People who work with both hands busy (holding a panel, soldering, cooking) often need a third hand for a moment to hold a cup, a tool or a part. We want a motorised gripper worn on the forearm, which reaches past the wearer's own hand, swings to either side and takes or hands over an object. It is a research tool for studying how people share work with such a limb. It is used indoors and dry, in half-hour sessions.

It must fit a forearm 80 mm wide that tapers to 65 mm at the wrist, and an upper arm 100 mm wide. The wearer's hand stays free and the elbow can bend. Supply and control computer stay on the bench, joined by one cable. The wearer must be able to cut all drive power with the free hand.

The maker is a prototype workshop with machining, welding, sheet work, several kinds of printer, woodwork, small-batch casting and a sewing bench. Catalogue suppliers and contract moulders, founders and finishers are within reach.

| Target | Value |
|---|---|
| Quantity | 2 a year |
| Payload | 0.3 kg, a full cup 60 mm across |
| Worn mass, unloaded | 2.5 kg at most |
| Length with the reach drawn in, hand open | 750 mm at most |
| Extra reach on command | at least 140 mm, in 4 s or less |
| Swing | at least 50° to each side |
| Forearm roll with the load held out | 30°, for as long as the task lasts |
| Free elbow bend | at least 100° |
| Push of the reach on a trapped finger | 40 N at most |
| Supply | 12 V, 25 W running |
| Material and bought parts | €2,500 each, no production tooling |

# The design

**1. What a full cup does to the wearer's arm**

The worst case is a full cup at full reach. I put the swing axis under the forearm and estimate three masses about it:
- cup: 0.3 kg, its centre at 524 mm when it rests against the finger roots, 1.54 N m
- hand and its mount: 0.47 kg at about 455 mm, 2.1 N m
- forearm structure: 0.65 kg at about 175 mm, 1.1 N m

Together that is about 4.7 N m. With the wearer's forearm level, this is a bending load on the swing bearing. Once the forearm rolls, the swing motor feels part of it.

**2. Under the forearm, and telescoping**

The machine hangs below an elbow brace, so the wearer's hand keeps its space above. A fixed arm would save a motor. But the layout is about 669 mm long drawn in, and 140 mm of permanent reach would make it 809 mm, over the limit. So the arm telescopes by 160 mm.

The forearm is two 6 mm ABS strips, 35 mm wide with their inner faces 46 mm apart. Two stainless ball slides lie between them, face to face. All weight beyond the swing axis is 14 N, half on each strip. Between horn and bracket a strip bends over 125 mm: 7 N × 62 mm = 0.4 N m. Over 183 mm³ at a screw hole that is 2.4 MPa, and the swing bearing's 115 N (section 3) adds 0.6 MPa along the strip. Tripled at the edge of the hole this is 9 MPa, against roughly 40 MPa at which ABS yields.

**3. Swinging without breaking the servo**

An MX-64 servo (6.0 N m stall, 1.2 N m lasting) drives the upper strip. The lower strip turns on an idler with a 686 bearing at the back of the case. Horn and idler bearing are 41 mm apart, so 4.7 N m would load each with 115 N.

A larger slewing bearing would take this, but adds mass and a machined housing. A 1 mm wire rope does it more cheaply. It runs from one side post, round a pulley on the upper strip, to the other post. A spring at 1 N/mm, stretched 13 mm past its 4 N initial tension, keeps 17 N in it. The pull along the arm acts about 96 mm above the arm's centre: 2 × 17 × 0.89 × 0.096 = 2.9 N m. The couple drops to (4.7 − 2.9)/0.041 = 44 N at each bearing. The wire also pulls the arm back with 30 N, half at each, which leaves 29 N on the horn and puts 59 N on the idler bearing. The wire runs through the pulley as the arm swings, and is estimated to cost the servo 0.5 N m at most.

The servo has no brake. Two lugs on its holder end a powerless swing at ±70°, before the spring is overstretched.

**4. Reaching out gently**

An MX-28 servo turns a 14-tooth, module 1.25 pinion on a rack. At 55 rpm and 8.75 mm pitch radius this gives 50 mm/s at full voltage, so 160 mm takes 3.2 s. A screw of 2 mm lead would need 70 turns in 4 s for the 140 mm asked, or 1,050 rpm, and so a different motor. The pinion is 20.8 mm over its tips and fits the 26 mm between the moving rails.

At stall the pinion would push with 2.5/0.00875 = 286 N. I limit it to about a tenth, 28 N. That is three times the weight of hand, rails and load with the forearm upright. With the 20° tooth angle it puts 28/cos 20° = 30 N sideways on the servo shaft, which is all that the shaft may bear.

At full reach the rails overlap by 44 mm, and each slide carries about 1 N m. Their droop has to be measured.

**5. One motor for two fingers**

A servo per finger would add 72 g at the worst place. Instead, one MX-28 winds both tendons on one drum, and the fingers bend at urethane flexures. These also open the hand, so pins with return springs are not needed. The tip flexure is 4 mm thick and the root flexure 3 mm, (4/3)³ = 2.4 times as stiff, so the root bends first. The tip goes on wrapping when the link meets the cup.

The drum's core is 10 mm: 250° at 5.4 mm radius winds 23.6 mm of tendon. The servo is held to its lasting 0.5 N m, which is 93 N in the two tendons together. Each tendon breaks at 445 N.

**6. A brace that is stiff outside and soft inside**

A 2 mm ABS U-shell on each arm segment takes bolts and rivets. Inside lie a neoprene wrap and a 4 mm foam lining. The forearm is left 84 mm of width, the upper arm 101 mm, and a pad narrows the wrist end to 68 mm. Aluminium stays join the shells at hinge discs that stop the elbow at straight and at 110°.

**7. Power, leads and the stop**

The servos can draw 4.1 + 1.4 + 1.4 = 6.9 A, from an 8 A supply through an inlet fuse. Each lead has its own fuse. The swing servo gets two leads in parallel, because a plug is rated at 3 A. The leads to the extension and grip servos are sleeved, clipped at both ends and have slack for all travel. A latching stop on the wearer's belt breaks the 12 V to all three drives.

**Making two a year**

- The cost target leaves no room for production moulds, so most shaped plastic parts are printed: ABS for the hand, its mount, the motor plate and the servo holder, PA12 for hinge discs, fairlead and pulley guide.
- Most flat structure is laser-cut ABS sheet; the cuff shells are cut from it too and bent hot. The brace stays, corner brackets and spring tag are laser-cut metal. The 6 mm thickness lets the bracket plates take M3 threads in their edges, and the floor locates in the side plates by tabs.
- Brass inserts carry the screws in printed parts.
- The pinion, its hub and the idler are aluminium; the drum and rollers are turned acetal; the rack is milled acetal.
- Flexures and pads are poured straight into the printed fingers, where lobes and dovetails hold them.
- Foam and fabric are cut flat, then laid or sewn in.

**Bought**

Servos with built-in drivers and encoders, slides, bearing, pulley, spring, wire, pins, standoffs, stop pendant and fasteners. Screws without lock nuts have a nylon patch, since liquid thread lock would craze the ABS.

**Assembly and service**

1. Press the pins into the finger pieces, pass the roots through the clamp and pour the urethane.
2. Build the hand round its servo.
3. Join mount, rack, slides and strips at the pan servo. Add bracket, pulley and extension drive, and run the slides by hand.
4. Fit the holder with its wired board, then the platform, forearm cuff and posts.
5. Draw the stay wire until the spring body is 30 mm long, and crimp it.
6. Join the upper cuff at the elbow hinges, lay in wraps and linings, and fit the straps.
7. Slide in the hand and fix it with two screws. Tie the tendons and set the servo limits.

The hand comes off again by those two screws and its plug. Linings peel off to reach the screws beneath.

**Check against the brief**

- Quantity, 2 a year: met; no piece needs more than a simple pouring mould.
- Payload, 0.3 kg: to be tested, for the slides' droop at full reach and the grip on a 60 mm cup.
- Mass: 2.0 to 2.2 kg by estimate against 2.5 kg, without the clutch, brakes and drum bearings named below; to be weighed with them.
- Length: met, about 669 mm against 750 mm.
- Extra reach: met with 160 mm for the 140 mm asked, 4 s missed. The MX-28 limits torque by voltage, so a tenth of stall leaves 5 mm/s, 28 s for 140 mm. At full voltage, with the clutch named below, it is 3.2 s for all 160 mm at no-load speed, loaded time to be tested.
- Swing: met, ±60° where ±50° is asked.
- Roll of 30°: missed for lasting use. It needs 4.7 × sin 30° = 2.4 N m; the servo's lasting 1.2 N m is reached at about 15°, sooner when the stay wire also pulls. Short holds use its stall reserve. A spring-applied brake on the swing axis must hold the resting arm in any position of the forearm, with at least 4.7 + 0.5 = 5.2 N m plus the moment of the new parts in the hand.
- Elbow bend: met, 110° for at least 100°.
- Fit: met at the forearm (84 mm for 80), wrist (68 mm for 65) and upper arm (101 mm for 100). The soft elbow pads leave only 80 mm between them, so the fit there is to be tested on a wearer; if they press, their 10 mm must be made thinner.
- Stop by the free hand: met; it breaks the 12 V to all three drives.
- Push: to be tested. The sum is 37 N: 28 N from the drive, as a servo setting, and 9 N of weight with the forearm upright. That leaves little for the setting's error and the momentum of the drive. A slipping clutch between servo and pinion must set the limit instead, at 20 N: 20 + 9 = 29 N. The gap behind the hand mount stays open, so the setting must not be raised without it.
- One cable to the bench: met; the tether carries 12 V, ground and data.
- Supply: 12 V met; 25 W running to be tested. All three stalled draw 83 W.
- Cost: not costed; material and bought parts, with clutch, brakes and drum bearings, must be priced against €2,500 before release. Printing, laser cutting, the wire stay and the single grip motor serve it.

Trade-offs, all of them still open:
- The overhung drum can put 93 N on a shaft listed for 30 N, so that servo is a wearing part. If it breaks, the cup falls, so the drum must get bearings of its own.
- The pinion overhangs without an outer bearing, at the full side load of its servo's shaft. The 20 N clutch must bring this down to 20/cos 20° = 21 N, without moving the pinion further out.
- No drive has a brake, so the arm swings free when the stop is pressed, and the flexures can open the hand and drop the cup. The swing brake holds the arm; the drum needs one too, with a hand release. With the forearm upright, 9 N also pulls on the unpowered reach: if a trial shows it sliding, it needs a brake on the servo's side of the clutch.

Next, since the model that follows has none of this:

1. Draw in clutch, both brakes and drum bearings; each holds up release.
2. Add up mass (0.3 kg is left), swing moment and running power (25 W allowed) again; the brakes draw current whenever they are released.
3. Try homing after the clutch slips.

design.py (build123d, millimetres) builds the pieces and their assembly, and ends with product, the parts list, where each made piece names the folder of its shop programs. Its other words: bodies: what moves as one, the first standing still; joins: how the copies of a body hold; joints: a tree, each at 0 in the pose drawn; holds_by: the pair that keeps a setting, or hand, or load; stops: copies that meet at the end of a range; couples: gears, screws, belts and cables; cables: drawn only; order: each copy with the way it comes from, and how far; show: about six seconds of the product at work; stands: false if it is held, hung or bolted down; mounted: what a wall, door or bench holds; flexes: a piece that bends as the hinge; in_place: wound, tied or threaded where it sits; yearly: how many are made in a year; spec: the ratings, loads, sizes and flows of such a product; drives: what moves each axis; tools: tool points with their payload. Part 1 of 3:

FILE: design.py
"""An elbow brace carries a pan servo, a telescoping forearm and a hand with two flexure fingers."""
import functools
import math

from build123d import *


# The pan axis is x = 0, y = 0; the hand points to -x. Heights named _H count from the arm's centre line.
AXIS_Z = 46
SHEET = 6  # black ABS sheet of the structure
THIN_SHEET = 3
PLAY = 0.3  # round tabs, spigots and servo cases
LEAD_IN, EDGE_BREAK = 0.5, 0.3
CLEAR = {2: 2.2, 2.5: 2.8, 3: 3.4, 4: 4.5, 5: 5.5}  # clearance holes
PITCH = {2: 0.4, 2.5: 0.45, 3: 0.5, 4: 0.7, 5: 0.8}
HEAD_BORE = {2.5: 6.8, 3: 6.4, 4: 8.4}  # counterbores; the M2.5 takes a washer
BUTTON_HEAD = {3: (5.7, 1.65, 2), 4: (7.6, 2.2, 2.5), 5: (9.5, 2.75, 3)}  # ISO 7380: across, high, key
CAP_HEAD = {2: (3.8, 2, 1.5), 2.5: (4.5, 2.5, 2)}  # ISO 4762
INSERT_HOLE = {3: 4, 4: 5}  # brass heat-set inserts
NUT = {3: (5.5, 2.4), 4: (7, 3.2), 5: (8, 4.7)}  # ISO 4032: across flats, high
LOCK_COLLAR = {3: 1.6, 4: 1.8, 5: 1.5}  # ISO 10511
WASHER = {2.5: (2.7, 6, 0.5), 3: (3.2, 7, 0.5), 4: (4.3, 9, 0.8), 5: (5.3, 10, 1)}  # bore, outside, thick
BRACE_WASHER, PINION_WASHER, PIVOT_WASHER = (5.3, 20, 1.2), (4.3, 12, 1), (6.4, 12, 1.6)

# Axes
PAN = 60  # to each side
STROKE = 160
DRUM_TURN = 250  # winds 23.6 of tendon; the empty hand shuts at 180, a 60 cup is held from 212, and the servo stops on torque
ROOT_CURL = 77  # closing on nothing
ROOT_WRAP, TIP_WRAP = 69, 70  # round an object that stops the link
ELBOW_BEND = 110

# Servos: Dynamixel MX-64 and MX-28. The output is on z, the case runs to +x.
LARGE = dict(width=40.2, length=61.1, nose=13, flange=17, panel=20.5, face=23, horn=28, circle=22, screw=2.5, boss=10,
             holes=[(30, -17.3), (30, 17.3), (45.3, -11), (45.3, 11)], panel_x=(19, 41), panel_w=28, socket_x=33)
SMALL = dict(width=35.6, length=50.6, nose=11.3, flange=14.5, panel=17.75, face=20.25, horn=22, circle=16, screw=2, boss=8,
             holes=[(12, -15), (12, 15), (29, -15), (29, 15)], panel_x=(13, 35), panel_w=23, socket_x=24)
HORN_T, HORN_BOSS_T = 5, 2
HORN_RECESS = (SMALL["boss"] + 0.1, HORN_BOSS_T + PLAY)  # centres hub and drum on an MX-28 horn
SERVO_THREAD = 7
PLUG = (10, 4, 9)  # Molex 5264, three ways
SOCKET_Y, SOCKET_DEEP = 6, 6
IDLER_BEARING = (6, 13, 5)  # 686
IDLER_T, IDLER_SPIGOT_D, IDLER_SPIGOT_T, IDLER_LIP_D = 5.5, 15, 2, 11.5
IDLER_SEAT_D = IDLER_BEARING[1] - 0.01

# Forearm
STRIP_W, STRIP_FRONT = 35, -236
STRIP_H = LARGE["face"]  # inner faces
STRIP_TOP_H = STRIP_H + SHEET
SLIDE_FRONT, SLIDE_L, SLIDE_DEEP, SLIDE_T = -237, 205, 10, 1.2
INNER_RAIL_W, BALL_D, BALL_Z, BALL_ROW = 26.6, 4, 5.8, 40
RAIL_COLLAR, RACK_COLLAR = 4, 3.7  # the slides are ordered with tapped collars at the screws below
RAIL_NOTCHES, RAIL_NOTCH_DEEP = [(-165, -154), (-72, -68)], 3  # lanced in the fixed rails' sides
RAIL_H = STRIP_H - SLIDE_DEEP  # the moving rails' backs
GUIDE_SCREW_X, BRACKET_SCREWS_X, LOWER_SCREW_X = -198, (-171, -150), -60
UPPER_SCREW_X = -46  # its head stays between the side plates as the arm pans
RAIL_SCREWS_X = (GUIDE_SCREW_X, *BRACKET_SCREWS_X, LOWER_SCREW_X, UPPER_SCREW_X)
TONGUE_SCREWS_X = (-229, -213)
RACK_SCREWS_X = (-185, -138, -91, -44)
BRACKET_FRONT, BRACKET_L, BRACKET_Y = -193, 54, 54
BRACKET_H = STRIP_TOP_H + SHEET
# Washers keep the tips of the screws that the moving rails' end tabs pass inside their collars
STRIP_SCREWS = [(LOWER_SCREW_X, -1, WASHER[4][2]), (GUIDE_SCREW_X, -1, 0), (UPPER_SCREW_X, 1, WASHER[4][2])]  # x, side, washer
EDGE_SCREWS_X, EDGE_SCREW_DEEP = (8, 46), 12
LEDGE = 4
GUIDE_R, KEEPER_ANGLE = 30, 75
# The stay wire runs round a pulley in the guide, tilted into the plane of its legs
PULLEY_X, PULLEY_H, PULLEY_TILT = -208, 39, 15
PULLEY_D, PULLEY_GROOVE_D, PULLEY_W, PULLEY_HUB, PULLEY_RACE = 24, 20, 6, (3, 6, 8), (9, 2)
PULLEY_GAP, PULLEY_SEAT_D, PULLEY_HOLE_DEEP = 0.4, 10, 5  # the gap is narrower than the wire

# Rack and pinion
MODULE, TEETH, SHIFT, BACKLASH = 1.25, 14, 0.3, 0.25
PITCH_R = MODULE * TEETH / 2
PINION_X, PINION_Y, PINION_W = -188, 3.5, 10.5
RACK_FRONT, RACK_L = -196, 173
RACK_Y, RACK_TEETH_Y, RACK_LAND = (-5, 13.5), 3.5, 2.3
RACK_PITCH_Z = RAIL_H - PITCH_R - SHIFT * MODULE
PINION_HEX, HUB_HEX, HUB_END_D = 8, 7.9, 7.2
HUB_FLANGE_T, HUB_SHOULDER_D, HUB_THREAD = 3, 11, 9
EXTENSION_SERVO_Y = BRACKET_Y - SMALL["flange"]
EXTENSION_HORN_Y = EXTENSION_SERVO_Y - SMALL["face"]
HUB_SHOULDER = EXTENSION_HORN_Y - PINION_Y - PINION_W
HUB_L = HUB_SHOULDER + PINION_W - 0.3

# Adapter and hand
BLOCK, BLOCK_FRONT, BLOCK_L = 58, -260, 21
TONGUE_L, TONGUE_NOTCH, TONGUE_NOTCH_Y = 43, 5, -7
TONGUE_WALL, TONGUE_WEB, TONGUE_HOLE_DEEP, SPIGOT_HOLE_DEEP = 3, 14, 9, 7.5
SPIGOT_W, SPIGOT_T, SPIGOT_L, SPIGOT_CORNER = 48, 28, 14, 7
WRIST_SCREW_Y, WRIST_SCREW_SUNK = 13, 5
SPIGOT_SCREWS, SPIGOT_SCREW_SEAT = [(-18, 0), (18, 0), (0, -8), (0, 8)], 8
HAND_W, HAND_T, HAND_R = 96, 92, 30
BASE_T, HAND_GAP, PALM_T, CLAMP_T, CLAMP_LAND = 6, 36, 7, 3, 0.8
BASE_X = BLOCK_FRONT - THIN_SHEET  # rear face
PALM_X = BASE_X - BASE_T - HAND_GAP  # rear face
FINGER_X = PALM_X - PALM_T - CLAMP_T
STANDOFF_D, STANDOFF_SUNK, BASE_SCREW_SUNK = 6, 2, 2
STANDOFF_L = HAND_GAP + 2 * STANDOFF_SUNK
STANDOFFS = [(y, h) for y in (-22, 22) for h in (-34, 34)]
GRIP_X, GRIP_Y, GRIP_H = BASE_X - BASE_T - HAND_GAP / 2, -1, -12
LUG_T, LUG_L, LUG_W, END_LUG_L, END_LUG_W = 4, 6, 14, 9, 21
HAND_CABLE, HAND_CABLE_SLOT = (4, -34), (14, 7)  # y and height; the slot passes the plug
DRUM_D, DRUM_CORE_D, DRUM_BACK, DRUM_GROOVE, DRUM_FRONT = 34, 10, 4.5, 2, 2
DRUM_W = DRUM_BACK + DRUM_GROOVE + DRUM_FRONT
DRUM_SCREW_SEAT, DRUM_SCREW_BORE, KNOT_HOLE, TENDON_HOLE = 2.5, 4.2, 4, 1.5
GRIP_HORN_Y = GRIP_Y - SMALL["face"]
TENDON_D, TENDON_Y = 0.8, GRIP_HORN_Y - DRUM_BACK - DRUM_GROOVE / 2  # braided line, 445 N
PIN_D, ROLLER_PIN_L = 3, 16
PIN_GROOVED_D, ROLLER_BORE = PIN_D + 0.08, PIN_D + 0.1
ROLLER_D, ROLLER_FLANGE_D, ROLLER_GROOVE, ROLLER_W, ROLLER_SLOT = 7, 9, 2, 4.4, 5
TENDON_RAMP = (3, 2, 5)  # wide, deep, long
ROLLERS_Y = (11, TENDON_Y + (ROLLER_D + TENDON_D) / 2)
ROLLER_X = PALM_X - PALM_T + PIN_D / 2

# Fingers: x runs along the finger, y toward what it grips
FINGER_W = 30
ROOT_HINGE, LINK_L, TIP_L = (37.5, 13), 59, 44
ROOT_FLEXURE_ANGLE, LINK_ANGLE, TIP_FLEXURE_ANGLE, TIP_ANGLE = 6, 14, 24, 34
ROOT_FLEXURE_T, TIP_FLEXURE_T = 3, 4  # the root joint bends first
FLEXURE_SHORE, PAD_SHORE = 80, 30  # Shore A of the urethanes that are poured into the fingers
ANCHOR_AT, ANCHOR_GROW, LOBE_AT, LOBE_R = 9, 2, 12, 7.5
ROOT_INNER, ROOT_OUTER, ROOT_TOP, ROOT_FOOT, ROOT_TOE = 4, 39, 19, 5, 2.4
ROOT_PINS, ROOT_HOLE = [(19, 15), (16, 8)], (35, 1.5)
LINK_BACK, LINK_FACE, LINK_PINS = -1, 7, [(16, 3.6), (43, 3.6)]
LINK_WINDOW = (13, 16)
TIP_FACE, TIP_BACK, TENDON_NUT_AT = 4.5, [(TIP_L, 2.5), (35, -2.5), (16, -4.5)], 9
# The tendon's way through root, link and tip
TENDON_SLOT = 2.4
ROOT_WAY = [(6, -CLAMP_T), (28, -CLAMP_T), (28, 2), (22, 7), (22, 15.5), (ROOT_OUTER, 16.3), (ROOT_OUTER, 25), (13, 25), (6, 6)]
LINK_WAY = [(0, 3.4), (13, 1.6), (16, 0.5), (43, 0.5), (46, 1.8), (LINK_L, 4), (LINK_L, 9), (44, 9), (44, 2.9), (15, 2.9), (15, 9), (0, 9)]
TIP_WAY = [(0, 3), (12, 2.2), (21, -1.5), (23, -3), (23, -6), (25.2, -6), (25.2, -2), (22, 0.8), (14, 3.7), (14, 7), (0, 7)]
PAD_T, LINK_PAD, TIP_PAD = 3, (15, 44), (14, TIP_L)
LINK_KEYS, TIP_KEYS, KEY = (22, 37), (26, 35), (2.4, 4, 2)  # dovetails: neck, foot, deep

# Platform
PLATFORM_X, PLATFORM_L, PLATFORM_Y = -4, 136, 50
SIDE_LOW_H, SIDE_TOP_H, FLOOR_H = 32, 106, 36
FLOOR_TOP_H = FLOOR_H + SHEET
TAB_AT, TAB_L = 25, 16
FLOOR_WINDOW = (-54, 8, 50)  # front, back, width
BOLT_AT, BOLT_H = 49, 95
BOLTS_X = (PLATFORM_X - BOLT_AT, PLATFORM_X + BOLT_AT)
CORNER_T, CORNER_W, CORNER_LEG, CORNER_HOLE, CORNER_R = 1.9, 14, 19, 12, 2
POST_W, POST_T, POST_L, TAPE_T = 26, 18, 38, 0.4
STAY_WIRE_D, FERRULES_AT, FERRULE_L = 1, (16, 27), 8  # stainless rope 7 x 19
# An extension spring at the far post keeps 17 N in the stay wire, which takes most of the arm's moment off the pan horn
SPRING_D, SPRING_WIRE, SPRING_EYE, SPRING_NECK, SPRING_BODY = 8, 0.9, 6, 10, 30  # the body is 17 long when free
# Its eye swings in a tag on the post's bolt, so that it follows the wire as the arm pans
TAG_T, TAG_D, TAG_END_D, TAG_L, TAG_HOLE, TAG_DROP = 0.91, 10, 6, 7, 3, 30
# The trailing leg of the wire lies round a nylon fairlead, which leads it under the wearer's arm and off cuff and side plates
FAIRLEAD_NOSE_X, FAIRLEAD_LIP, FAIRLEAD_WALL, FAIRLEAD_CHEEK, FAIRLEAD_CHEEK_H = -118, 3, 10, 6, 84
FAIRLEAD_SCREWS = [(PLATFORM_X - PLATFORM_L / 2 + FAIRLEAD_WALL / 2, y) for y in (-41, 41)]
HOLDER_X, HOLDER_NOSE_X, HOLDER_NOSE_Y = (34, 102), 22, 32
HOLDER_LOW_H, HOLDER_TOP_H, HOLDER_WALL = 10, FLOOR_H - SHEET, 2
HOLDER_ROOM_X, HOLDER_SCREW_SEAT, COVER_BOSS, BOARD_BOSS_D = 53, 5.5, 10, 8
CRADLE_Y, CRADLE_TOP_X, CRADLE_LIP_X = 25, 26, 41.5  # the holder reaches round the servo's tail to its lower flange
CRADLE_LOW_H, TAIL_HOLES = -LARGE["flange"] - HOLDER_SCREW_SEAT, LARGE["holes"][2:]
# Two lugs of the holder stop the upper strip when the arm swings without power, before the stay spring is overstretched
PAN_STOP, PAN_STOP_FACE, PAN_STOP_ROOT = 70, (28, 36), (37, 21, 47)  # face: along the strip; root: x, inner and outer y
KEY_HOLE = 7  # through cuff, floor and spacer, to reach the pan servo's four screws
HOLDER_HOLE_DEEP, COVER_HOLE_DEEP, BOARD_HOLE_DEEP = 10, 7, 5
NOSE_SCREWS = [(28, -26), (28, 26)]
REAR_FLOOR_SCREWS = [(BOLTS_X[1], s * (PLATFORM_Y - CORNER_HOLE)) for s in (-1, 1)]
FRONT_FLOOR_SCREWS = [(BOLTS_X[0], y) for x, y in REAR_FLOOR_SCREWS]
COVER_SCREWS = [(x, y) for y in (-45, 45) for x in (56, 97)]
BOARD_AT, BOARD, BOARD_T, BOARD_BOSS = (71, 0), (34, 76), 1.6, 4
BOARD_HOLES, BOARD_HOLE_D = [(-12.5, -33), (-12.5, 33), (13, -23)], 3.2
BOARD_H = HOLDER_TOP_H - HOLDER_WALL - BOARD_BOSS
BUS_SOCKET_X, BUS_SOCKET_Y, BUS_SOCKET_PITCH = -9, 12, 8
BUS_SOCKETS = [(BUS_SOCKET_X, BUS_SOCKET_Y + (1.5 - k) * BUS_SOCKET_PITCH) for k in range(4)]  # pan, pan, hand, extension
TETHER_Y, STOP_CORD_Y, HOLDER_MID_H = 31, 15, 20
TERMINAL_X, TERMINAL_PITCH = 4, 3.5
INLET_AT, STOP_TERMINAL_AT = ((TERMINAL_X, BOARD_AT[1] - y) for y in (TETHER_Y, STOP_CORD_Y))
TETHER_D = 6

# Nylon clips grip both ends of each sleeved lead
SLEEVE_D, CLIP_W, CLIP_T = 6, 9.5, 1.2
CLIP_GRIP, CLIP_LOOP = 2 * CLIP_T, Vector(10, 0, SLEEVE_D / 2 + CLIP_T)
HAND_CLIP = (BLOCK_L / 2, HAND_CABLE[0] - CLIP_LOOP.X)  # under the adapter

PENDANT_AT, PENDANT_W, PENDANT_H, PENDANT_CORD_Z = (270, 100), 38, 40, 10
STOP_COLLAR, STOP_HEAD, STOP_STEM_D, STOP_RISE, STOP_TRAVEL = (20, 5), (30, 14), 13, 27, 4

# Bushings of the tether and the pendant's cord in the holder's rear wall
STRAIN_RELIEF_BUSH_HOLE = 11.1  # panel hole, diameter
STRAIN_RELIEF_BUSH_FLATS = 10  # panel hole, across its two flats
STRAIN_RELIEF_BUSH_PANEL = 2.4  # thickest panel; the thinnest is 0.8
STRAIN_RELIEF_BUSH_HEAD = 14.1  # head, largest width
STRAIN_RELIEF_BUSH_HEAD_T = 6.0  # head stands out from the panel
STRAIN_RELIEF_BUSH_LENGTH = 15  # length in all
STRAIN_RELIEF_BUSH_CORD_W = 6  # cord width
STRAIN_RELIEF_BUSH_CORD_H = 6  # cord height; equal to the width if round

# Brace: each cuff is a soft neoprene wrap with a foam lining and a bound rim, which folds open and is drawn shut by its strap.
# It lies in an open, stiff U that takes the bolts and rivets
# A section runs from the middle of the bottom: (straight, inside radius, angle), ...
SHELL_T, WRAP_T, LINING_T, WRIST_PAD_T, STRAP_T, STRAP_W = 2, 2, 4, 8, 2, 40
ELBOW_X, ELBOW_H = 118, 115
STAY_T, STAY_W = 3.04, 16
# The elbow turns on sleeve nuts, whose flat heads lie under the pads
PIVOT_D, PIVOT_L, PIVOT_HEAD, PIVOT_KEY, PIVOT_THREAD = 6, 12, (12, 1.5), 3, 9.5
FOREARM_CUFF_H, UPPER_CUFF_H, UPPER_CUFF_Y = FLOOR_TOP_H, 22, PLATFORM_Y + PIVOT_L - PLAY - STAY_T
FOREARM_R, UPPER_R = 45, 53
FOREARM_FLAT, UPPER_FLAT = PLATFORM_Y - SHELL_T - FOREARM_R, UPPER_CUFF_Y - SHELL_T - UPPER_R
FOREARM_SHELL, UPPER_SHELL = [(FOREARM_FLAT, FOREARM_R, 90), (40, 0, 0)], [(UPPER_FLAT, UPPER_R, 90), (52, 0, 0)]
FOREARM_SECTION = [(FOREARM_FLAT, FOREARM_R - WRAP_T, 90), (31, 18, 65), (20, 0, 0)]
UPPER_SECTION = [(UPPER_FLAT, UPPER_R - WRAP_T, 90), (43, 18, 60), (20, 0, 0)]
WRIST_SECTION = [(FOREARM_FLAT, FOREARM_R - WRAP_T - LINING_T - WRIST_PAD_T, 90), (30, 0, 0)]  # the pad narrows the cuff from 84 to 68
CUFF_FRONT = PLATFORM_X - PLATFORM_L / 2 + FAIRLEAD_CHEEK + PLAY
FOREARM_SHELL_OUTLINE = [(CUFF_FRONT, 0, 0), (CUFF_FRONT, 105, 8), (-10, 111, 100), (76, 111, 8), (76, 0, 0)]  # flat: x, girth, corner radius
UPPER_SHELL_OUTLINE = [(180, 0, 0), (180, 135, 8), (252, 135, 8), (252, 0, 0)]
FOREARM_OUTLINE = [(-112, 0, 0), (-110, 100, 40), (15, 132, 140), (90, 114, 36), (84, 0, 0)]
UPPER_OUTLINE = [(172, 0, 0), (141, 68, 50), (168, 141, 30), (236, 155, 70), (285, 137, 28), (285, 0, 0)]
FOREARM_LINING = [(-100, 0, 0), (-104, 87, 34), (15, 118, 120), (83, 102, 30), (78, 0, 0)]
UPPER_LINING = [(180, 0, 0), (148, 65, 44), (173, 128, 26), (236, 141, 60), (279, 125, 24), (279, 0, 0)]
WRIST_OUTLINE = [(-94, 0, 0), (-94, 72, 24), (-44, 72, 12), (-44, 0, 0)]
CENTRE_R, BINDING_D, WRAP_HOLE = 80, 8, 12
FOREARM_STRAP_X, UPPER_STRAP_X = -72, 196
FOREARM_STRAP_H, UPPER_STRAP_H = 137, 140
LOOP_L, HOOK_L, CLOSURE_W, CLOSURE_T, LAP = 66, 48, 38, 1, 35  # hook and loop; each strap end reaches LAP past the middle
LAP_RISE = STRAP_T + 2 * CLOSURE_T
STRAP_DOWN, UPPER_STRAP_R = 14, 17
FOREARM_STRAP, TAB_SECTION = ([(LAP, PLATFORM_Y - LAP, 90), (STRAP_DOWN + rise, 0, 0)] for rise in (0, LAP_RISE))
STRAP_LAP = [(LAP, 0, 0)]
UPPER_STRAP, UPPER_STRAP_OVER = ([(UPPER_FLAT + STAY_T, UPPER_R + SHELL_T, 90), (UPPER_STRAP_H - UPPER_STRAP_R - UPPER_CUFF_H - UPPER_R - SHELL_T + rise, UPPER_STRAP_R, 90),
                                  (UPPER_CUFF_Y + STAY_T - UPPER_STRAP_R + LAP, 0, 0)] for rise in (0, LAP_RISE))
FOREARM_STAY_L, FOREARM_STAY_HOLES, STAY_SLOT = 120, [(62, 0), (114, 0)], (88, 30)
UPPER_STAY_L, UPPER_STAY_HOLES = 169, [(70, 0), (126, 0)]
STAY_PIVOT_HOLE = PIVOT_D + 0.2
STAY_CAP_L, STAY_CAP_T = 12, 1.5
RIVET_D, RIVET_HOLE, RIVET_HEAD, RIVET_GRIP = 4, 4.2, (7, 2.4), SHELL_T + STAY_T
DISC_D, DISC_WEB, DISC_HOLE = 42, UPPER_CUFF_Y - PLATFORM_Y - STAY_T - PIVOT_WASHER[2], PIVOT_D + PLAY
ELBOW_PAD_T, HINGE_COVER_T = 10, 6
HINGE_COVER = [(0, 22), (76, 10), (76, -52), (26, -52), (-20, -10)]  # from the pivot

SIDES = (-1, 1)  # near and far; below and above
LOW = (Align.CENTER, Align.CENTER, Align.MIN)
HIGH = (Align.CENTER, Align.CENTER, Align.MAX)


def polar(start, angle, along, across=0):
    a = math.radians(angle)
    return (start[0] + along * math.cos(a) - across * math.sin(a), start[1] + along * math.sin(a) + across * math.cos(a))


def bolt_circle(servo, count):
    return [polar((0, 0), 45 + 360 / count * k, servo["circle"] / 2) for k in range(count)]


def rectangle(x0, x1, y0, y1):
    with BuildSketch(mode=Mode.PRIVATE) as shape:
        with Locations(((x0 + x1) / 2, (y0 + y1) / 2)):
            Rectangle(abs(x1 - x0), abs(y1 - y0))
    return shape.sketch


def block(x0, x1, y0, y1, z0, z1):
    return Solid.make_box(abs(x1 - x0), abs(y1 - y0), abs(z1 - z0), Plane((min(x0, x1), min(y0, y1), min(z0, z1))))


# ---------------------------------------------------------------- standard parts

def make_button_screw(d, length):
    across, high, key = BUTTON_HEAD[d]
    with BuildPart() as screw:
        with BuildSketch(Plane.XZ):
            with BuildLine():
                Polyline((0.2 * across, high), (0, high), (0, -length), (0.38 * d, -length), (d / 2, 0.12 * d - length), (d / 2, 0), (across / 2, 0), (across / 2, 0.15 * high))
                RadiusArc((across / 2, 0.15 * high), (0.2 * across, high), -0.6 * across)
            make_face()
        revolve(axis=Axis.Z)
        with BuildSketch(Plane.XY.offset(high)):
            RegularPolygon(key / 2, 6, major_radius=False)
        extrude(amount=-0.6 * high, mode=Mode.SUBTRACT)
    return screw.part


def make_cap_screw(d, length):
    across, high, key = CAP_HEAD[d]
    with BuildPart() as screw:
        Cylinder(across / 2, high, align=LOW)
        Cylinder(d / 2, length, align=HIGH)
        chamfer([screw.edges().sort_by(Axis.Z)[k] for k in (0, -1)], 0.1 * d)
        with BuildSketch(Plane.XY.offset(high)):
            RegularPolygon(key / 2, 6, major_radius=False)
        extrude(amount=-0.6 * high, mode=Mode.SUBTRACT)
    return screw.part


def make_nut(d, collar=0):
    flats, high = NUT[d]
    with BuildPart() as nut:
        with BuildSketch():
            RegularPolygon(flats / 2, 6, major_radius=False)
        extrude(amount=high)
        if collar:
            Cylinder(0.46 * flats, high + collar, align=LOW)
        Hole(d / 2)
    return nut.part


def make_rivet():
    across, high = RIVET_HEAD
    with BuildPart() as rivet:
        with BuildSketch(Plane.XZ):
            with BuildLine():
                Polyline((across / 2, 0), (RIVET_D / 2, 0), (RIVET_D / 2, -RIVET_GRIP), (across / 2, -RIVET_GRIP))
                TangentArc((0, -RIVET_GRIP - high), (across / 2, -RIVET_GRIP), tangent=(1, 0))
                Line((0, -RIVET_GRIP - high), (0, high))
                TangentArc((0, high), (across / 2, 0), tangent=(1, 0))
            make_face()
        revolve(axis=Axis.Z)
    return rivet.part


def make_ring(bore, outside, length, align=LOW):
    with BuildPart() as ring:
        Cylinder(outside / 2, length, align=align)
        Hole(bore / 2)
    return ring.part


def make_insert(d, length):
    return make_ring(d, INSERT_HOLE[d], length, HIGH)


def make_pin(length):
    with BuildPart() as pin:
        Cylinder(PIN_D / 2, length, align=LOW)
        chamfer(pin.edges().filter_by(GeomType.CIRCLE), 0.3)
    return pin.part


def make_grooved_pin(length):
    """ISO 8745: smooth up to the middle, where the tendon runs."""
    with BuildPart() as pin:
        add(make_pin(length))
        with Locations((0, 0, length / 2)):
            Cone(PIN_D / 2, PIN_GROOVED_D / 2, length / 2 - EDGE_BREAK, align=LOW)
    return pin.part


def make_cable_clip():
    """A P-clip: its screw stands on z, the lead runs along y."""
    with BuildPart() as clip:
        with BuildSketch(Plane.XZ):
            add(rectangle(-CLIP_W / 2, CLIP_LOOP.X, 0, CLIP_GRIP))
            with Locations((CLIP_LOOP.X, CLIP_LOOP.Z)):
                Circle(SLEEVE_D / 2 + CLIP_T)
                Circle(SLEEVE_D / 2, mode=Mode.SUBTRACT)
        extrude(amount=CLIP_W / 2, both=True)
        fillet(clip.edges().filter_by(Axis.Z).group_by(Axis.X)[0], CLIP_W / 3)
        Hole(CLEAR[3] / 2)
    return clip.part


def make_servo_case(servo, idler_stub=False):
    front, back, half = -servo["nose"], servo["length"] - servo["nose"], servo["width"] / 2
    with BuildPart() as case:
        with BuildSketch() as outline:
            add(rectangle(front, back, -half, half))
            chamfer(outline.vertices().group_by(Axis.X)[0], 5)
            chamfer(outline.vertices().group_by(Axis.X)[-1], 3)
        extrude(amount=servo["flange"], both=True)
        with BuildSketch() as panel:  # raised covers over the gears and the board
            add(rectangle(*servo["panel_x"], -servo["panel_w"] / 2, servo["panel_w"] / 2))
            chamfer(panel.vertices(), 2.5)
        extrude(amount=servo["panel"], both=True)
        for side in SIDES:
            add(block(front + 6, back - 4, side * half, side * (half - 0.8), -servo["flange"] + 8, servo["flange"] - 8), mode=Mode.SUBTRACT)  # waist between the flanges
            for face in SIDES:
                for x in (1, servo["holes"][0][0] - 10 if idler_stub else 20.5):
                    add(block(x - 3, x + 3, side * half, side * (half - 2), face * servo["flange"], face * (servo["flange"] - 5)), mode=Mode.SUBTRACT)  # notches of the flanges
            with Locations((servo["socket_x"], side * SOCKET_Y, -servo["panel"])):
                Box(PLUG[0], PLUG[1] - 0.04, SOCKET_DEEP, align=LOW, mode=Mode.SUBTRACT)  # bus sockets, friction lock
        with Locations((0, 0, servo["flange"])):
            Hole(servo["boss"] / 2 + 0.05, 12)
        for face in SIDES:
            with Locations(*[(x, y, face * (servo["flange"] - SERVO_THREAD / 2)) for x, y in servo["holes"]]):
                Cylinder(1.25, SERVO_THREAD, mode=Mode.SUBTRACT)
        if idler_stub:
            with Locations((0, 0, -servo["flange"])):
                Cylinder(4, servo["face"] - servo["flange"] - IDLER_BEARING[2], align=HIGH)
                Cylinder(IDLER_BEARING[0] / 2, servo["face"] - servo["flange"] - 0.2, align=HIGH)
            with Locations((0, 0, -servo["face"])):
                Cylinder(1.5, 9, align=LOW, mode=Mode.SUBTRACT)
    return case.part


def make_servo_horn(servo):
    with BuildPart() as horn:
        with Locations((0, 0, servo["face"])):
            Cylinder(servo["horn"] / 2, HORN_T, align=HIGH)
            Cylinder(servo["boss"] / 2, HORN_BOSS_T, align=LOW)
            Cylinder(servo["boss"] / 2, servo["face"] - servo["flange"] + 11.95, align=HIGH)  # output shaft
        chamfer(horn.edges().sort_by(Axis.Z)[-1], 0.3)
        with Locations(*[(x, y, servo["face"]) for x, y in bolt_circle(servo, 8)]):
            Hole(servo["screw"] / 2, HORN_T)
    return horn.part


def make_bus_plug():
    with BuildPart() as plug:
        Box(PLUG[0], PLUG[1], PLUG[2], align=LOW)
        with Locations((0, 0, PLUG[2])):
            with GridLocations(2.5, 0, 3, 1):
                Hole(0.9, 2)
    return plug.part


def rail_section(width, web, lip, turned):
    inward = SLIDE_T if web < lip else -SLIDE_T
    with BuildSketch(mode=Mode.PRIVATE) as section:
        add(rectangle(-width / 2, width / 2, web, lip))
        fillet(section.vertices().group_by(Axis.Y)[0 if web < lip else -1], SLIDE_T)
        add(rectangle(SLIDE_T - width / 2, width / 2 - SLIDE_T, web + inward, lip - inward), mode=Mode.SUBTRACT)
        add(rectangle(SLIDE_T + turned - width / 2, width / 2 - SLIDE_T - turned, web + inward, lip), mode=Mode.SUBTRACT)
    return section.sketch


BALLS = [(side * (STRIP_W + INNER_RAIL_W - 2 * SLIDE_T) / 4, BALL_Z) for side in SIDES]
INNER_RAIL_L = SLIDE_L - SLIDE_T


def make_fixed_rail():
    with BuildPart() as rail:
        with BuildSketch(Plane.YZ):
            add(rail_section(STRIP_W, 0, SLIDE_DEEP - 0.8, 1.5))
        extrude(amount=SLIDE_L)
        with BuildSketch(Plane.YZ.offset(2)):  # rows of balls in their retainer
            with Locations(*BALLS):
                Circle(BALL_D / 2)
        extrude(amount=BALL_ROW)
        for side in SIDES:
            for start, end in RAIL_NOTCHES:
                add(block(start - SLIDE_FRONT, end - SLIDE_FRONT, side * STRIP_W / 2, side * INNER_RAIL_W / 2, SLIDE_DEEP - 0.8 - RAIL_NOTCH_DEEP, SLIDE_DEEP), mode=Mode.SUBTRACT)
        add(block(INNER_RAIL_L, SLIDE_L, -6, 6, 0, 8))  # stop, retracted
        stop = INNER_RAIL_L - SLIDE_T - STROKE
        for side in SIDES:
            add(block(stop - SLIDE_T, stop, side * 5, side * 9, 0, 6.2))  # stops, extended
        with Locations(*[(x - SLIDE_FRONT, 0) for x in RAIL_SCREWS_X]):
            Cylinder(3.2, RAIL_COLLAR, align=LOW)
            Hole(2)
        with Locations(*[(x - SLIDE_FRONT, 0) for x in TONGUE_SCREWS_X]):
            Hole(4.3)  # lets the adapter's screws through
    return rail.part


def make_moving_rail():
    with BuildPart() as rail:
        with BuildSketch(Plane.YZ):
            add(rail_section(INNER_RAIL_W, SLIDE_DEEP, 3.2, 0))
            with Locations(*BALLS):
                Circle(BALL_D / 2 + 0.05, mode=Mode.SUBTRACT)
        extrude(amount=INNER_RAIL_L)
        add(block(INNER_RAIL_L - SLIDE_T, INNER_RAIL_L, -9, 9, 4.6, SLIDE_DEEP))  # meets the stops
        with Locations(*[(x - SLIDE_FRONT, 0, SLIDE_DEEP) for x in RACK_SCREWS_X]):
            Cylinder(2.5, RACK_COLLAR, align=HIGH)
            Hole(1.5)
        with Locations(*[(x - SLIDE_FRONT, 0, SLIDE_DEEP) for x in TONGUE_SCREWS_X]):
            Hole(CLEAR[4] / 2)
    return rail.part


def make_pendant_case():
    half = PENDANT_W / 2
    with BuildPart() as case:
        Box(PENDANT_W, PENDANT_W, PENDANT_H, align=LOW)
        fillet(case.edges().filter_by(Axis.Z), 6)
        fillet(case.edges().group_by(Axis.Z)[-1], 2)
        with BuildSketch(Plane.XZ):  # belt clip
            Polygon((-half, 36), (-half - 6, 36), (-half - 3, 8), (-half - 5, 3), (-half - 3, 3), (-half - 1, 8), (-half - 4, 32), (-half, 32), align=None)
        extrude(amount=8, both=True)
        with Locations(Plane((half, 0, PENDANT_CORD_Z), z_dir=(1, 0, 0))):  # boot of the cord
            Cone(6, 4, 14, align=LOW)
            Cylinder(TETHER_D / 2, 14, align=LOW, mode=Mode.SUBTRACT)
        with Locations((0, 0, PENDANT_H)):
            Cylinder(STOP_COLLAR[0] / 2, STOP_COLLAR[1], align=LOW)
            Cylinder(STOP_STEM_D / 2 + 0.15, 2 * STOP_COLLAR[1], mode=Mode.SUBTRACT)
    return case.part


def make_stop_button():
    """z = 0 is the top of the pendant's case."""
    with BuildPart() as button:
        with Locations((0, 0, STOP_RISE)):
            Cylinder(STOP_HEAD[0] / 2, STOP_HEAD[1], align=HIGH)
        fillet(button.edges().group_by(Axis.Z)[-1], STOP_HEAD[1] / 2)
        fillet(button.edges().group_by(Axis.Z)[0], 1.5)
        Cylinder(STOP_STEM_D / 2, STOP_RISE - 1, align=LOW)
    return button.part


def make_strain_relief_bush_bushing():
    tail, corner = STRAIN_RELIEF_BUSH_LENGTH - STRAIN_RELIEF_BUSH_HEAD_T, min(STRAIN_RELIEF_BUSH_CORD_W, STRAIN_RELIEF_BUSH_CORD_H) / 2 - 0.01
    with BuildPart() as bushing:
        Cylinder(STRAIN_RELIEF_BUSH_HOLE / 2 - 0.1, STRAIN_RELIEF_BUSH_PANEL + 0.1, align=(Align.CENTER, Align.CENTER, Align.MAX))
        with Locations((0, 0, -tail)):
            Cone(STRAIN_RELIEF_BUSH_HOLE / 2 - 0.9, STRAIN_RELIEF_BUSH_HOLE / 2 + 0.5, tail - STRAIN_RELIEF_BUSH_PANEL - 0.1, align=(Align.CENTER, Align.CENTER, Align.MIN))  # snaps behind the panel
        Box(2 * STRAIN_RELIEF_BUSH_HOLE, STRAIN_RELIEF_BUSH_FLATS - 0.2, 2 * STRAIN_RELIEF_BUSH_LENGTH, mode=Mode.INTERSECT)
        with BuildSketch():
            Circle(STRAIN_RELIEF_BUSH_HEAD / 2)
            Rectangle(STRAIN_RELIEF_BUSH_HEAD, STRAIN_RELIEF_BUSH_FLATS + 2.4, mode=Mode.INTERSECT)
        extrude(amount=STRAIN_RELIEF_BUSH_HEAD_T)
        fillet(bushing.faces().sort_by(Axis.Z)[-1].edges(), 0.8)
        with BuildSketch(Plane.XY.offset(-tail)):
            RectangleRounded(STRAIN_RELIEF_BUSH_CORD_W, STRAIN_RELIEF_BUSH_CORD_H, corner)
        extrude(amount=STRAIN_RELIEF_BUSH_LENGTH, mode=Mode.SUBTRACT)
        for y, z in ((0.5, -tail), (-0.5, -0.35 * tail), (0.5, 0.4 * STRAIN_RELIEF_BUSH_HEAD_T)):
            with BuildSketch(Plane.XY.offset(z)):
                with Locations((0, y)):
                    RectangleRounded(STRAIN_RELIEF_BUSH_CORD_W, STRAIN_RELIEF_BUSH_CORD_H, corner)
            extrude(amount=0.4 * tail, mode=Mode.SUBTRACT)  # what stays between are the ridges that bend and grip the cord
        with Locations((0, 0, -tail)):
            Box(2 * STRAIN_RELIEF_BUSH_HOLE, 0.3, tail, align=(Align.CENTER, Align.CENTER, Align.MIN), mode=Mode.SUBTRACT)  # split between the halves
        with Locations((0, 0, 0)):
            Box(STRAIN_RELIEF_BUSH_HEAD, 0.3, STRAIN_RELIEF_BUSH_HEAD_T, align=(Align.MAX, Align.CENTER, Align.MIN), mode=Mode.SUBTRACT)  # the other side of the head is the hinge
    return bushing.part


def make_ferrule():
    with BuildPart() as ferrule:
        with BuildSketch():
            SlotOverall(4.6, 3.4)
            SlotOverall(2.4 * STAY_WIRE_D, 1.2 * STAY_WIRE_D, mode=Mode.SUBTRACT)
        extrude(amount=FERRULE_L)
    return ferrule.part


def make_stay_spring():
    """The origin is where the long-necked eye hangs."""
    eye_r, coil_r = (SPRING_EYE - SPRING_WIRE) / 2, (SPRING_D - SPRING_WIRE) / 2
    with BuildPart() as spring:
        with Locations((0, 0, eye_r)):
            Torus(eye_r, SPRING_WIRE / 2, rotation=(90, 0, 0))
        with Locations((0, 0, 2 * eye_r + SPRING_NECK)):
            Cylinder(SPRING_D / 2, SPRING_BODY, align=LOW)
            Cylinder(SPRING_D / 2 - SPRING_WIRE, SPRING_BODY, align=LOW, mode=Mode.SUBTRACT)
            Cylinder(0.44 * SPRING_WIRE, SPRING_NECK, align=HIGH)
            Box(2 * coil_r, SPRING_WIRE, SPRING_WIRE, align=LOW)  # the last coil turns in to the neck
        with Locations((0, 0, 2 * eye_r + SPRING_NECK + SPRING_BODY)):
            Torus(coil_r, 0.44 * SPRING_WIRE, major_angle=180, rotation=(90, 0, 0), align=None)
    return spring.part


def make_pulley_wheel():
    with BuildPart() as wheel:
        Cylinder(PULLEY_D / 2, PULLEY_W)
        with BuildSketch(Plane.XZ) as groove:
            Polygon((PULLEY_GROOVE_D / 2, -0.3), (PULLEY_D / 2, 0.5 - PULLEY_W / 2), (PULLEY_D / 2, PULLEY_W / 2 - 0.5), (PULLEY_GROOVE_D / 2, 0.3), align=None)
        revolve(groove.sketch, axis=Axis.Z, mode=Mode.SUBTRACT)
        Hole(PULLEY_HUB[1] / 2 + 0.05)
        Cylinder(PULLEY_RACE[0] / 2 + 0.05, PULLEY_RACE[1] + 0.1, mode=Mode.SUBTRACT)
    return wheel.part


def make_pulley_hub():
    bore, outside, length = PULLEY_HUB
    with BuildPart() as hub:
        Cylinder(outside / 2, length)
        Cylinder(PULLEY_RACE[0] / 2, PULLEY_RACE[1])  # the row of balls
        Hole(bore / 2)
    return hub.part


def make_pivot_sleeve():
    """Sleeve nut M4."""
    across, high = PIVOT_HEAD
    with BuildPart() as sleeve:
        Cylinder(across / 2, high, align=LOW)
        fillet(sleeve.edges().group_by(Axis.Z)[-1], 0.6 * high)
        Cylinder(PIVOT_D / 2, PIVOT_L, align=HIGH)
        chamfer(sleeve.edges().group_by(Axis.Z)[0], EDGE_BREAK)
        with Locations((0, 0, -PIVOT_L)):
            Cylinder(2, PIVOT_THREAD, align=LOW, mode=Mode.SUBTRACT)
        with BuildSketch(Plane.XY.offset(high)):
            RegularPolygon(PIVOT_KEY / 2, 6, major_radius=False)
        extrude(amount=-PIVOT_KEY, mode=Mode.SUBTRACT)
    return sleeve.part


def make_stay_cap():
    """Dipped vinyl. The origin is the centre of the stay's round end."""
    with BuildPart() as cap:
        with BuildSketch(Plane.XY.offset(-STAY_CAP_T)):
            SlotCenterPoint((-STAY_CAP_L, 0), (0, 0), STAY_W + 2 * STAY_CAP_T)
        extrude(amount=STAY_T + 2 * STAY_CAP_T)
        fillet(cap.edges().filter_by(Plane.XY), STAY_CAP_T)
        with BuildSketch():
            SlotCenterPoint((-STAY_CAP_L, 0), (0, 0), STAY_W)
        extrude(amount=STAY_T, mode=Mode.SUBTRACT)
        split(bisect_by=Plane.YZ.offset(-STAY_CAP_L))
    return cap.part


def make_closure_tape(length):
    with BuildPart() as tape:
        Box(CLOSURE_W, length, CLOSURE_T, align=LOW)
    return tape.part


def make_post_tape():
    with BuildPart() as tape:
        with BuildSketch():
            RectangleRounded(POST_W + 2 * TAPE_T, POST_T + 2 * TAPE_T, TAPE_T)
            Rectangle(POST_W, POST_T, mode=Mode.SUBTRACT)
        extrude(amount=POST_L - 2)
    return tape.part


# ---------------------------------------------------------------- brace

def girth(section, thickness):
    """Where each straight and each bend of a section ends, along the middle of the sheet."""
    marks = [0]
    for straight, radius, angle in section:
        marks += [marks[-1] + straight, marks[-1] + straight + math.radians(angle) * (radius + thickness / 2)]
    return marks[:-1]


def on_section(section, thickness, w, lift=0):
    """y and z at girth w, lift outward from the middle of the sheet."""
    point, heading, left = (0, thickness / 2), 0, abs(w)
    for straight, radius, angle in section:
        step = min(left, straight) if angle else left
        point, left = polar(point, heading, step), left - step
        radius += thickness / 2
        turn = min(math.degrees(left / radius), angle)
        point = polar(polar(point, heading, 0, radius), heading + turn, 0, -radius)
        heading, left = heading + turn, left - math.radians(turn) * radius
    y, z = polar(point, heading, 0, -lift)
    return (math.copysign(1, w) * y, z)


def band(right, left, thickness, x, length):
    """Sheet bent to a section on each side, from x on."""
    with BuildPart(mode=Mode.PRIVATE) as bent:
        with BuildSketch(Plane.YZ.offset(x)):
            with BuildLine():
                for side, section in ((1, right), (-1, left)):
                    marks = girth(section, thickness)
                    for lift in (-thickness / 2, thickness / 2):
                        for k, (a, b) in enumerate(zip(marks, marks[1:])):
                            start, middle, end = (on_section(section, thickness, side * w, lift) for w in (a, (a + b) / 2, b))
                            if k % 2:
                                ThreePointArc(start, middle, end)
                            else:
                                Line(start, end)
                    Line(*(on_section(section, thickness, side * marks[-1], lift) for lift in (-thickness / 2, thickness / 2)))
            make_face()
        extrude(amount=length)
    return bent.part


def cuff_blank(outline):
    """The flat outline, the same to both sides."""
    corners = [(x, w, r) for x, w, r in outline if r] + [(x, -w, r) for x, w, r in outline[::-1] if r]
    corners.insert(len(corners) // 2, (*outline[-1][:2], CENTRE_R))
    corners.append((*outline[0][:2], CENTRE_R))
    with BuildSketch(mode=Mode.PRIVATE) as blank:
        Polygon(*[(x, w) for x, w, r in corners[::-1]], align=None)
        for k, (x, w, r) in enumerate(corners):
            if not corners[k - 1][0] == x == corners[(k + 1) % len(corners)][0]:
                fillet(blank.vertices().sort_by_distance((x, w, 0))[0], r)
    return blank.sketch


def rolled(outline, section, thickness):
    """A blank rolled to a section, its edge square to the sheet."""
    rim = cuff_blank(outline).wire().positions([k / 240 for k in range(240)])
    edges = [Edge.make_spline([Vector(p.X, *on_section(section, thickness, p.Y, lift)) for p in rim], periodic=True, parameters=list(range(241))) for lift in (-thickness, thickness)]
    start, end = min(p.X for p in rim), max(p.X for p in rim)
    pieces = band(section, section, thickness, start - 5, end - start + 10).split(Face.make_surface_from_curves(*edges), keep=Keep.ALL)
    return min(ShapeList(pieces).solids(), key=lambda solid: solid.bounding_box().size.X)


def inside(section):
    """The section of the lining that lies in a wrap."""
    return [(straight, radius and radius - LINING_T, angle) for straight, radius, angle in section]


FOREARM_CUFF_HOLES = [(x, BOLT_H, CLEAR[5]) for x in (*BOLTS_X, PLATFORM_X)] + [(ELBOW_X - x, ELBOW_H + h, RIVET_HOLE) for x, h in FOREARM_STAY_HOLES]
UPPER_CUFF_HOLES = [(ELBOW_X + x, ELBOW_H + h, RIVET_HOLE) for x, h in UPPER_STAY_HOLES]
FOREARM_WRAP_HOLES, UPPER_WRAP_HOLES = ([(x, h, WRAP_HOLE if d > RIVET_HOLE else RIVET_HEAD[0] + 2) for x, h, d in holes] for holes in (FOREARM_CUFF_HOLES, UPPER_CUFF_HOLES))  # round the heads
CUFF_R = FOREARM_R + SHELL_T / 2
CUFF_KEY_HOLES = [(x, math.copysign(FOREARM_FLAT + CUFF_R * math.asin((abs(y) - FOREARM_FLAT) / CUFF_R), y)) for x, y in LARGE["holes"]]  # flat: x, girth


def make_cuff(outline, section, thickness, holes, bottom_h, key_holes=()):
    with BuildPart() as cuff:
        add(rolled(outline, section, thickness))
        for x, h, d in holes:
            with Locations((x, 0, h - bottom_h)):
                Cylinder(d / 2, 200, rotation=(90, 0, 0), mode=Mode.SUBTRACT)
        for x, w in key_holes:
            middle, outside = (Vector(x, *on_section(section, thickness, w, lift)) for lift in (0, 1))
            with Locations(Plane(middle, z_dir=outside - middle)):
                Cylinder(KEY_HOLE / 2, 2 * thickness, mode=Mode.SUBTRACT)
    return cuff.part


def make_forearm_cuff():
    return make_cuff(FOREARM_SHELL_OUTLINE, FOREARM_SHELL, SHELL_T, FOREARM_CUFF_HOLES, FOREARM_CUFF_H, CUFF_KEY_HOLES)


def make_upper_cuff():
    return make_cuff(UPPER_SHELL_OUTLINE, UPPER_SHELL, SHELL_T, UPPER_CUFF_HOLES, UPPER_CUFF_H)


def make_forearm_wrap():
    return make_cuff(FOREARM_OUTLINE, FOREARM_SECTION, WRAP_T, FOREARM_WRAP_HOLES, FOREARM_CUFF_H + SHELL_T)


def make_upper_wrap():
    return make_cuff(UPPER_OUTLINE, UPPER_SECTION, WRAP_T, UPPER_WRAP_HOLES, UPPER_CUFF_H + SHELL_T)


def make_forearm_lining():
    with BuildPart() as lining:
        add(rolled(FOREARM_LINING, inside(FOREARM_SECTION), LINING_T))
    return lining.part


def make_upper_lining():
    with BuildPart() as lining:
        add(rolled(UPPER_LINING, inside(UPPER_SECTION), LINING_T))
    return lining.part


def make_wrist_pad():
    with BuildPart() as pad:
        add(rolled(WRIST_OUTLINE, WRIST_SECTION, WRIST_PAD_T))
    return pad.part


def make_binding(outline, section):
    """Round padded edging with a rebate, laid round the wrap's rim with one butt joint."""
    rim, radius, sections = cuff_blank(outline).wire(), BINDING_D / 2, []
    joint = rim.param_at_point(rim.closest_points((outline[-1][0], 0, 0))[0])
    for k in range(97):
        at = (joint + 0.0005 + k / 96 * 0.999) % 1
        p, ahead = rim.position_at(at), rim.tangent_at(at)
        out = Vector(ahead.Y, -ahead.X)
        out *= math.copysign(1, out.dot(p - rim.center(CenterOf.BOUNDING_BOX)))
        spot = lambda past, lift: Vector(p.X + past * out.X, *on_section(section, WRAP_T, p.Y + past * out.Y, lift))
        corner, along, up = spot(0, -WRAP_T / 2), (spot(0.1, 0) - spot(0, 0)).normalized(), spot(0, 1) - spot(0, 0)
        centre = corner + up * (WRAP_T - radius)
        lip, top = corner - along * math.sqrt(radius**2 - (radius - WRAP_T) ** 2), corner + up * WRAP_T
        sections.append(Wire([Edge.make_three_point_arc(lip, centre + along * radius, top), Edge.make_line(top, corner), Edge.make_line(corner, lip)]))
    with BuildPart() as binding:
        add(Solid.make_loft(sections))
    return binding.part


def make_forearm_strap():
    with BuildPart() as strap:
        add(band(STRAP_LAP, FOREARM_STRAP, STRAP_T, 0, STRAP_W))
    return strap.part


def make_upper_strap():
    with BuildPart() as strap:
        add(band(UPPER_STRAP, UPPER_STRAP_OVER, STRAP_T, 0, STRAP_W))
    return strap.part


def make_strap_tab():
    with BuildPart() as tab:
        add(band(TAB_SECTION, STRAP_LAP, STRAP_T, 0, STRAP_W))
    return tab.part


def make_stay(length, holes, slot=None):
    with BuildPart() as stay:
        with BuildSketch():
            SlotCenterPoint((length / 2, 0), (length, 0), STAY_W)
            Circle(STAY_PIVOT_HOLE / 2, mode=Mode.SUBTRACT)
            with Locations(*holes):
                Circle(RIVET_HOLE / 2, mode=Mode.SUBTRACT)
            if slot:
                with Locations((slot[0], 0)):
                    SlotOverall(slot[1], 5, mode=Mode.SUBTRACT)
        extrude(amount=STAY_T)
    return stay.part

def make_forearm_stay():
    return make_stay(FOREARM_STAY_L, FOREARM_STAY_HOLES, STAY_SLOT)


def make_upper_stay():
    return make_stay(UPPER_STAY_L, UPPER_STAY_HOLES)


def make_near_hinge_disc():
    """Keyed on the forearm stay; its outer lugs stop the upper stay at straight and fully bent."""
    outer = STAY_T + DISC_WEB
    with BuildPart() as disc:
        Cylinder(DISC_D / 2, outer + PIVOT_WASHER[2] + STAY_T, align=LOW)
        chamfer(disc.edges().sort_by(Axis.Z)[-1], 1)
        with BuildSketch():
            SlotCenterPoint((-DISC_D / 2, 0), (0, 0), STAY_W + PLAY)
        extrude(amount=STAY_T, mode=Mode.SUBTRACT)
        with BuildSketch(Plane.XY.offset(outer)):
            Circle(STAY_W / 2 + 0.5)
            Polygon((0, 0), (0, -STAY_W / 2), (DISC_D, -STAY_W / 2), polar((0, 0), ELBOW_BEND / 2, 1.5 * DISC_D),
                    polar((0, 0), ELBOW_BEND, DISC_D, STAY_W / 2), polar((0, 0), ELBOW_BEND, 0, STAY_W / 2), align=None)
        extrude(amount=DISC_D, mode=Mode.SUBTRACT)
        Hole(DISC_HOLE / 2)
    return disc.part


def make_far_hinge_disc():
    with BuildPart() as disc:
        add(mirror(make_near_hinge_disc(), Plane.XZ, mode=Mode.PRIVATE))
    return disc.part


def make_elbow_pad():
    with BuildPart() as pad:
        Cylinder(DISC_D / 2, ELBOW_PAD_T, align=LOW)
    return pad.part


def make_hinge_cover():
    """Neoprene over the hinge and the upper stay."""
    with BuildPart() as cover:
        with BuildSketch() as outline:
            with BuildLine():
                Polyline(*HINGE_COVER)
                RadiusArc(HINGE_COVER[-1], HINGE_COVER[0], DISC_D / 2 + 1)
            make_face()
            fillet([corner for corner in outline.vertices() if corner.X > 1], 14)
        extrude(amount=HINGE_COVER_T)
    return cover.part


# ---------------------------------------------------------------- platform

def make_side_plate():
    """x from the middle, y the height above the arm's centre line."""
    with BuildPart() as plate:
        with BuildSketch() as outline:
            add(rectangle(-PLATFORM_L / 2, PLATFORM_L / 2, SIDE_LOW_H, SIDE_TOP_H))
            fillet(outline.vertices(), 2)
            add(rectangle(-PLATFORM_L / 2, FAIRLEAD_CHEEK + PLAY - PLATFORM_L / 2, FLOOR_TOP_H - PLAY, FAIRLEAD_CHEEK_H + PLAY), mode=Mode.SUBTRACT)  # the fairlead's cheek lies here
            with Locations((-TAB_AT, FLOOR_H + SHEET / 2), (TAB_AT, FLOOR_H + SHEET / 2)):
                Rectangle(TAB_L + PLAY, SHEET + PLAY, mode=Mode.SUBTRACT)
        extrude(amount=SHEET)
        with Locations(*[(x, BOLT_H) for x in (-BOLT_AT, 0, BOLT_AT)]):
            Hole(CLEAR[5] / 2)
        with Locations(*[(x, FLOOR_TOP_H + CORNER_HOLE) for x in (-BOLT_AT, BOLT_AT)]):
            Hole(CLEAR[3] / 2)
    return plate.part


def make_floor_plate():
    with BuildPart() as plate:
        with BuildSketch():
            with Locations((PLATFORM_X, 0)):
                Rectangle(PLATFORM_L, 2 * PLATFORM_Y)
                with GridLocations(2 * TAB_AT, 0, 2, 1):
                    Rectangle(TAB_L, 2 * (PLATFORM_Y + SHEET))
            front, back, width = FLOOR_WINDOW
            with Locations(((front + back) / 2, 0)):
                RectangleRounded(back - front, width, 10, mode=Mode.SUBTRACT)
        extrude(amount=SHEET)
        with Locations(*FAIRLEAD_SCREWS):
            Hole(CLEAR[3] / 2)
        with Locations(*NOSE_SCREWS, *REAR_FLOOR_SCREWS, *FRONT_FLOOR_SCREWS):
            Hole(CLEAR[4] / 2)
        with Locations(*LARGE["holes"]):
            Hole(KEY_HOLE / 2)
    return plate.part


def make_fairlead():
    """z = 0 lies on the floor plate."""
    front, high = PLATFORM_X - PLATFORM_L / 2, FAIRLEAD_CHEEK_H - FLOOR_TOP_H

    def trough(grow):
        with BuildSketch(mode=Mode.PRIVATE) as section:
            with Locations((0, FOREARM_R + SHELL_T)):
                SlotCenterToCenter(2 * FOREARM_FLAT, 2 * (FOREARM_R + grow))
        return section.sketch

    with BuildPart() as fairlead:
        with BuildSketch() as saddle:
            add(rectangle(front, front + FAIRLEAD_CHEEK, -PLATFORM_Y - SHEET, PLATFORM_Y + SHEET))
            fillet(saddle.vertices().group_by(Axis.X)[0], FAIRLEAD_CHEEK - LEAD_IN)
            add(rectangle(front, front + FAIRLEAD_WALL, PLAY - PLATFORM_Y, PLATFORM_Y - PLAY))
        extrude(amount=high)
        extrude(Plane.YZ.offset(FAIRLEAD_NOSE_X) * trough(SHELL_T), amount=front - FAIRLEAD_NOSE_X)
        extrude(Plane.YZ.offset(FAIRLEAD_NOSE_X) * trough(SHELL_T - FAIRLEAD_LIP), amount=FAIRLEAD_LIP, mode=Mode.SUBTRACT)
        extrude(Plane.YZ.offset(FAIRLEAD_NOSE_X + FAIRLEAD_LIP) * trough(0), amount=-FAIRLEAD_NOSE_X, mode=Mode.SUBTRACT)
        fillet(fairlead.edges().group_by(Axis.X)[0], 0.45 * FAIRLEAD_LIP)
        extrude(Plane.YZ.offset(CUFF_FRONT - PLAY) * trough(SHELL_T + PLAY), amount=FAIRLEAD_WALL, mode=Mode.SUBTRACT)  # the cuff lies in it
        add(block(CUFF_FRONT - PLAY, 0, -FOREARM_R / 2, FOREARM_R / 2, 0, high), mode=Mode.SUBTRACT)
        split(bisect_by=Plane.XY.offset(high), keep=Keep.BOTTOM)
        with Locations(*FAIRLEAD_SCREWS):
            Cylinder(INSERT_HOLE[3] / 2, COVER_HOLE_DEEP, align=LOW, mode=Mode.SUBTRACT)
    return fairlead.part


def make_corner_bracket():
    """The heel lies along x; one leg runs to +y, the other up."""
    with BuildPart() as bracket:
        with BuildSketch(Plane.YZ) as section:
            Polygon((0, 0), (CORNER_LEG, 0), (CORNER_LEG, CORNER_T), (CORNER_T, CORNER_T), (CORNER_T, CORNER_LEG), (0, CORNER_LEG), align=None)
            fillet(section.vertices().sort_by_distance((0, 0, 0))[0], CORNER_R + CORNER_T)
            fillet(section.vertices().sort_by_distance((CORNER_T, CORNER_T, 0))[0], CORNER_R)
        extrude(amount=CORNER_W / 2, both=True)
        with Locations((0, CORNER_HOLE)):
            Hole(CLEAR[4] / 2)
        with Locations(Plane.XZ * Pos(0, CORNER_HOLE)):
            Hole(CLEAR[3] / 2)
    return bracket.part


def holder_outline(back):
    with BuildSketch(mode=Mode.PRIVATE) as outline:
        add(rectangle(HOLDER_X[0], back, -PLATFORM_Y, PLATFORM_Y))
        add(rectangle(HOLDER_NOSE_X, back, -HOLDER_NOSE_Y, HOLDER_NOSE_Y))
        fillet(outline.vertices(), 3)
    return outline.sketch


def make_spacer_plate():
    with BuildPart() as plate:
        with BuildSketch():
            add(holder_outline(PLATFORM_X + PLATFORM_L / 2))
            Rectangle(300, 2 * PLATFORM_Y - 2, mode=Mode.INTERSECT)
        extrude(amount=SHEET)
        with Locations(*NOSE_SCREWS, *REAR_FLOOR_SCREWS):
            Hole(CLEAR[4] / 2)
        with Locations(*LARGE["holes"]):
            Hole(KEY_HOLE / 2)
    return plate.part
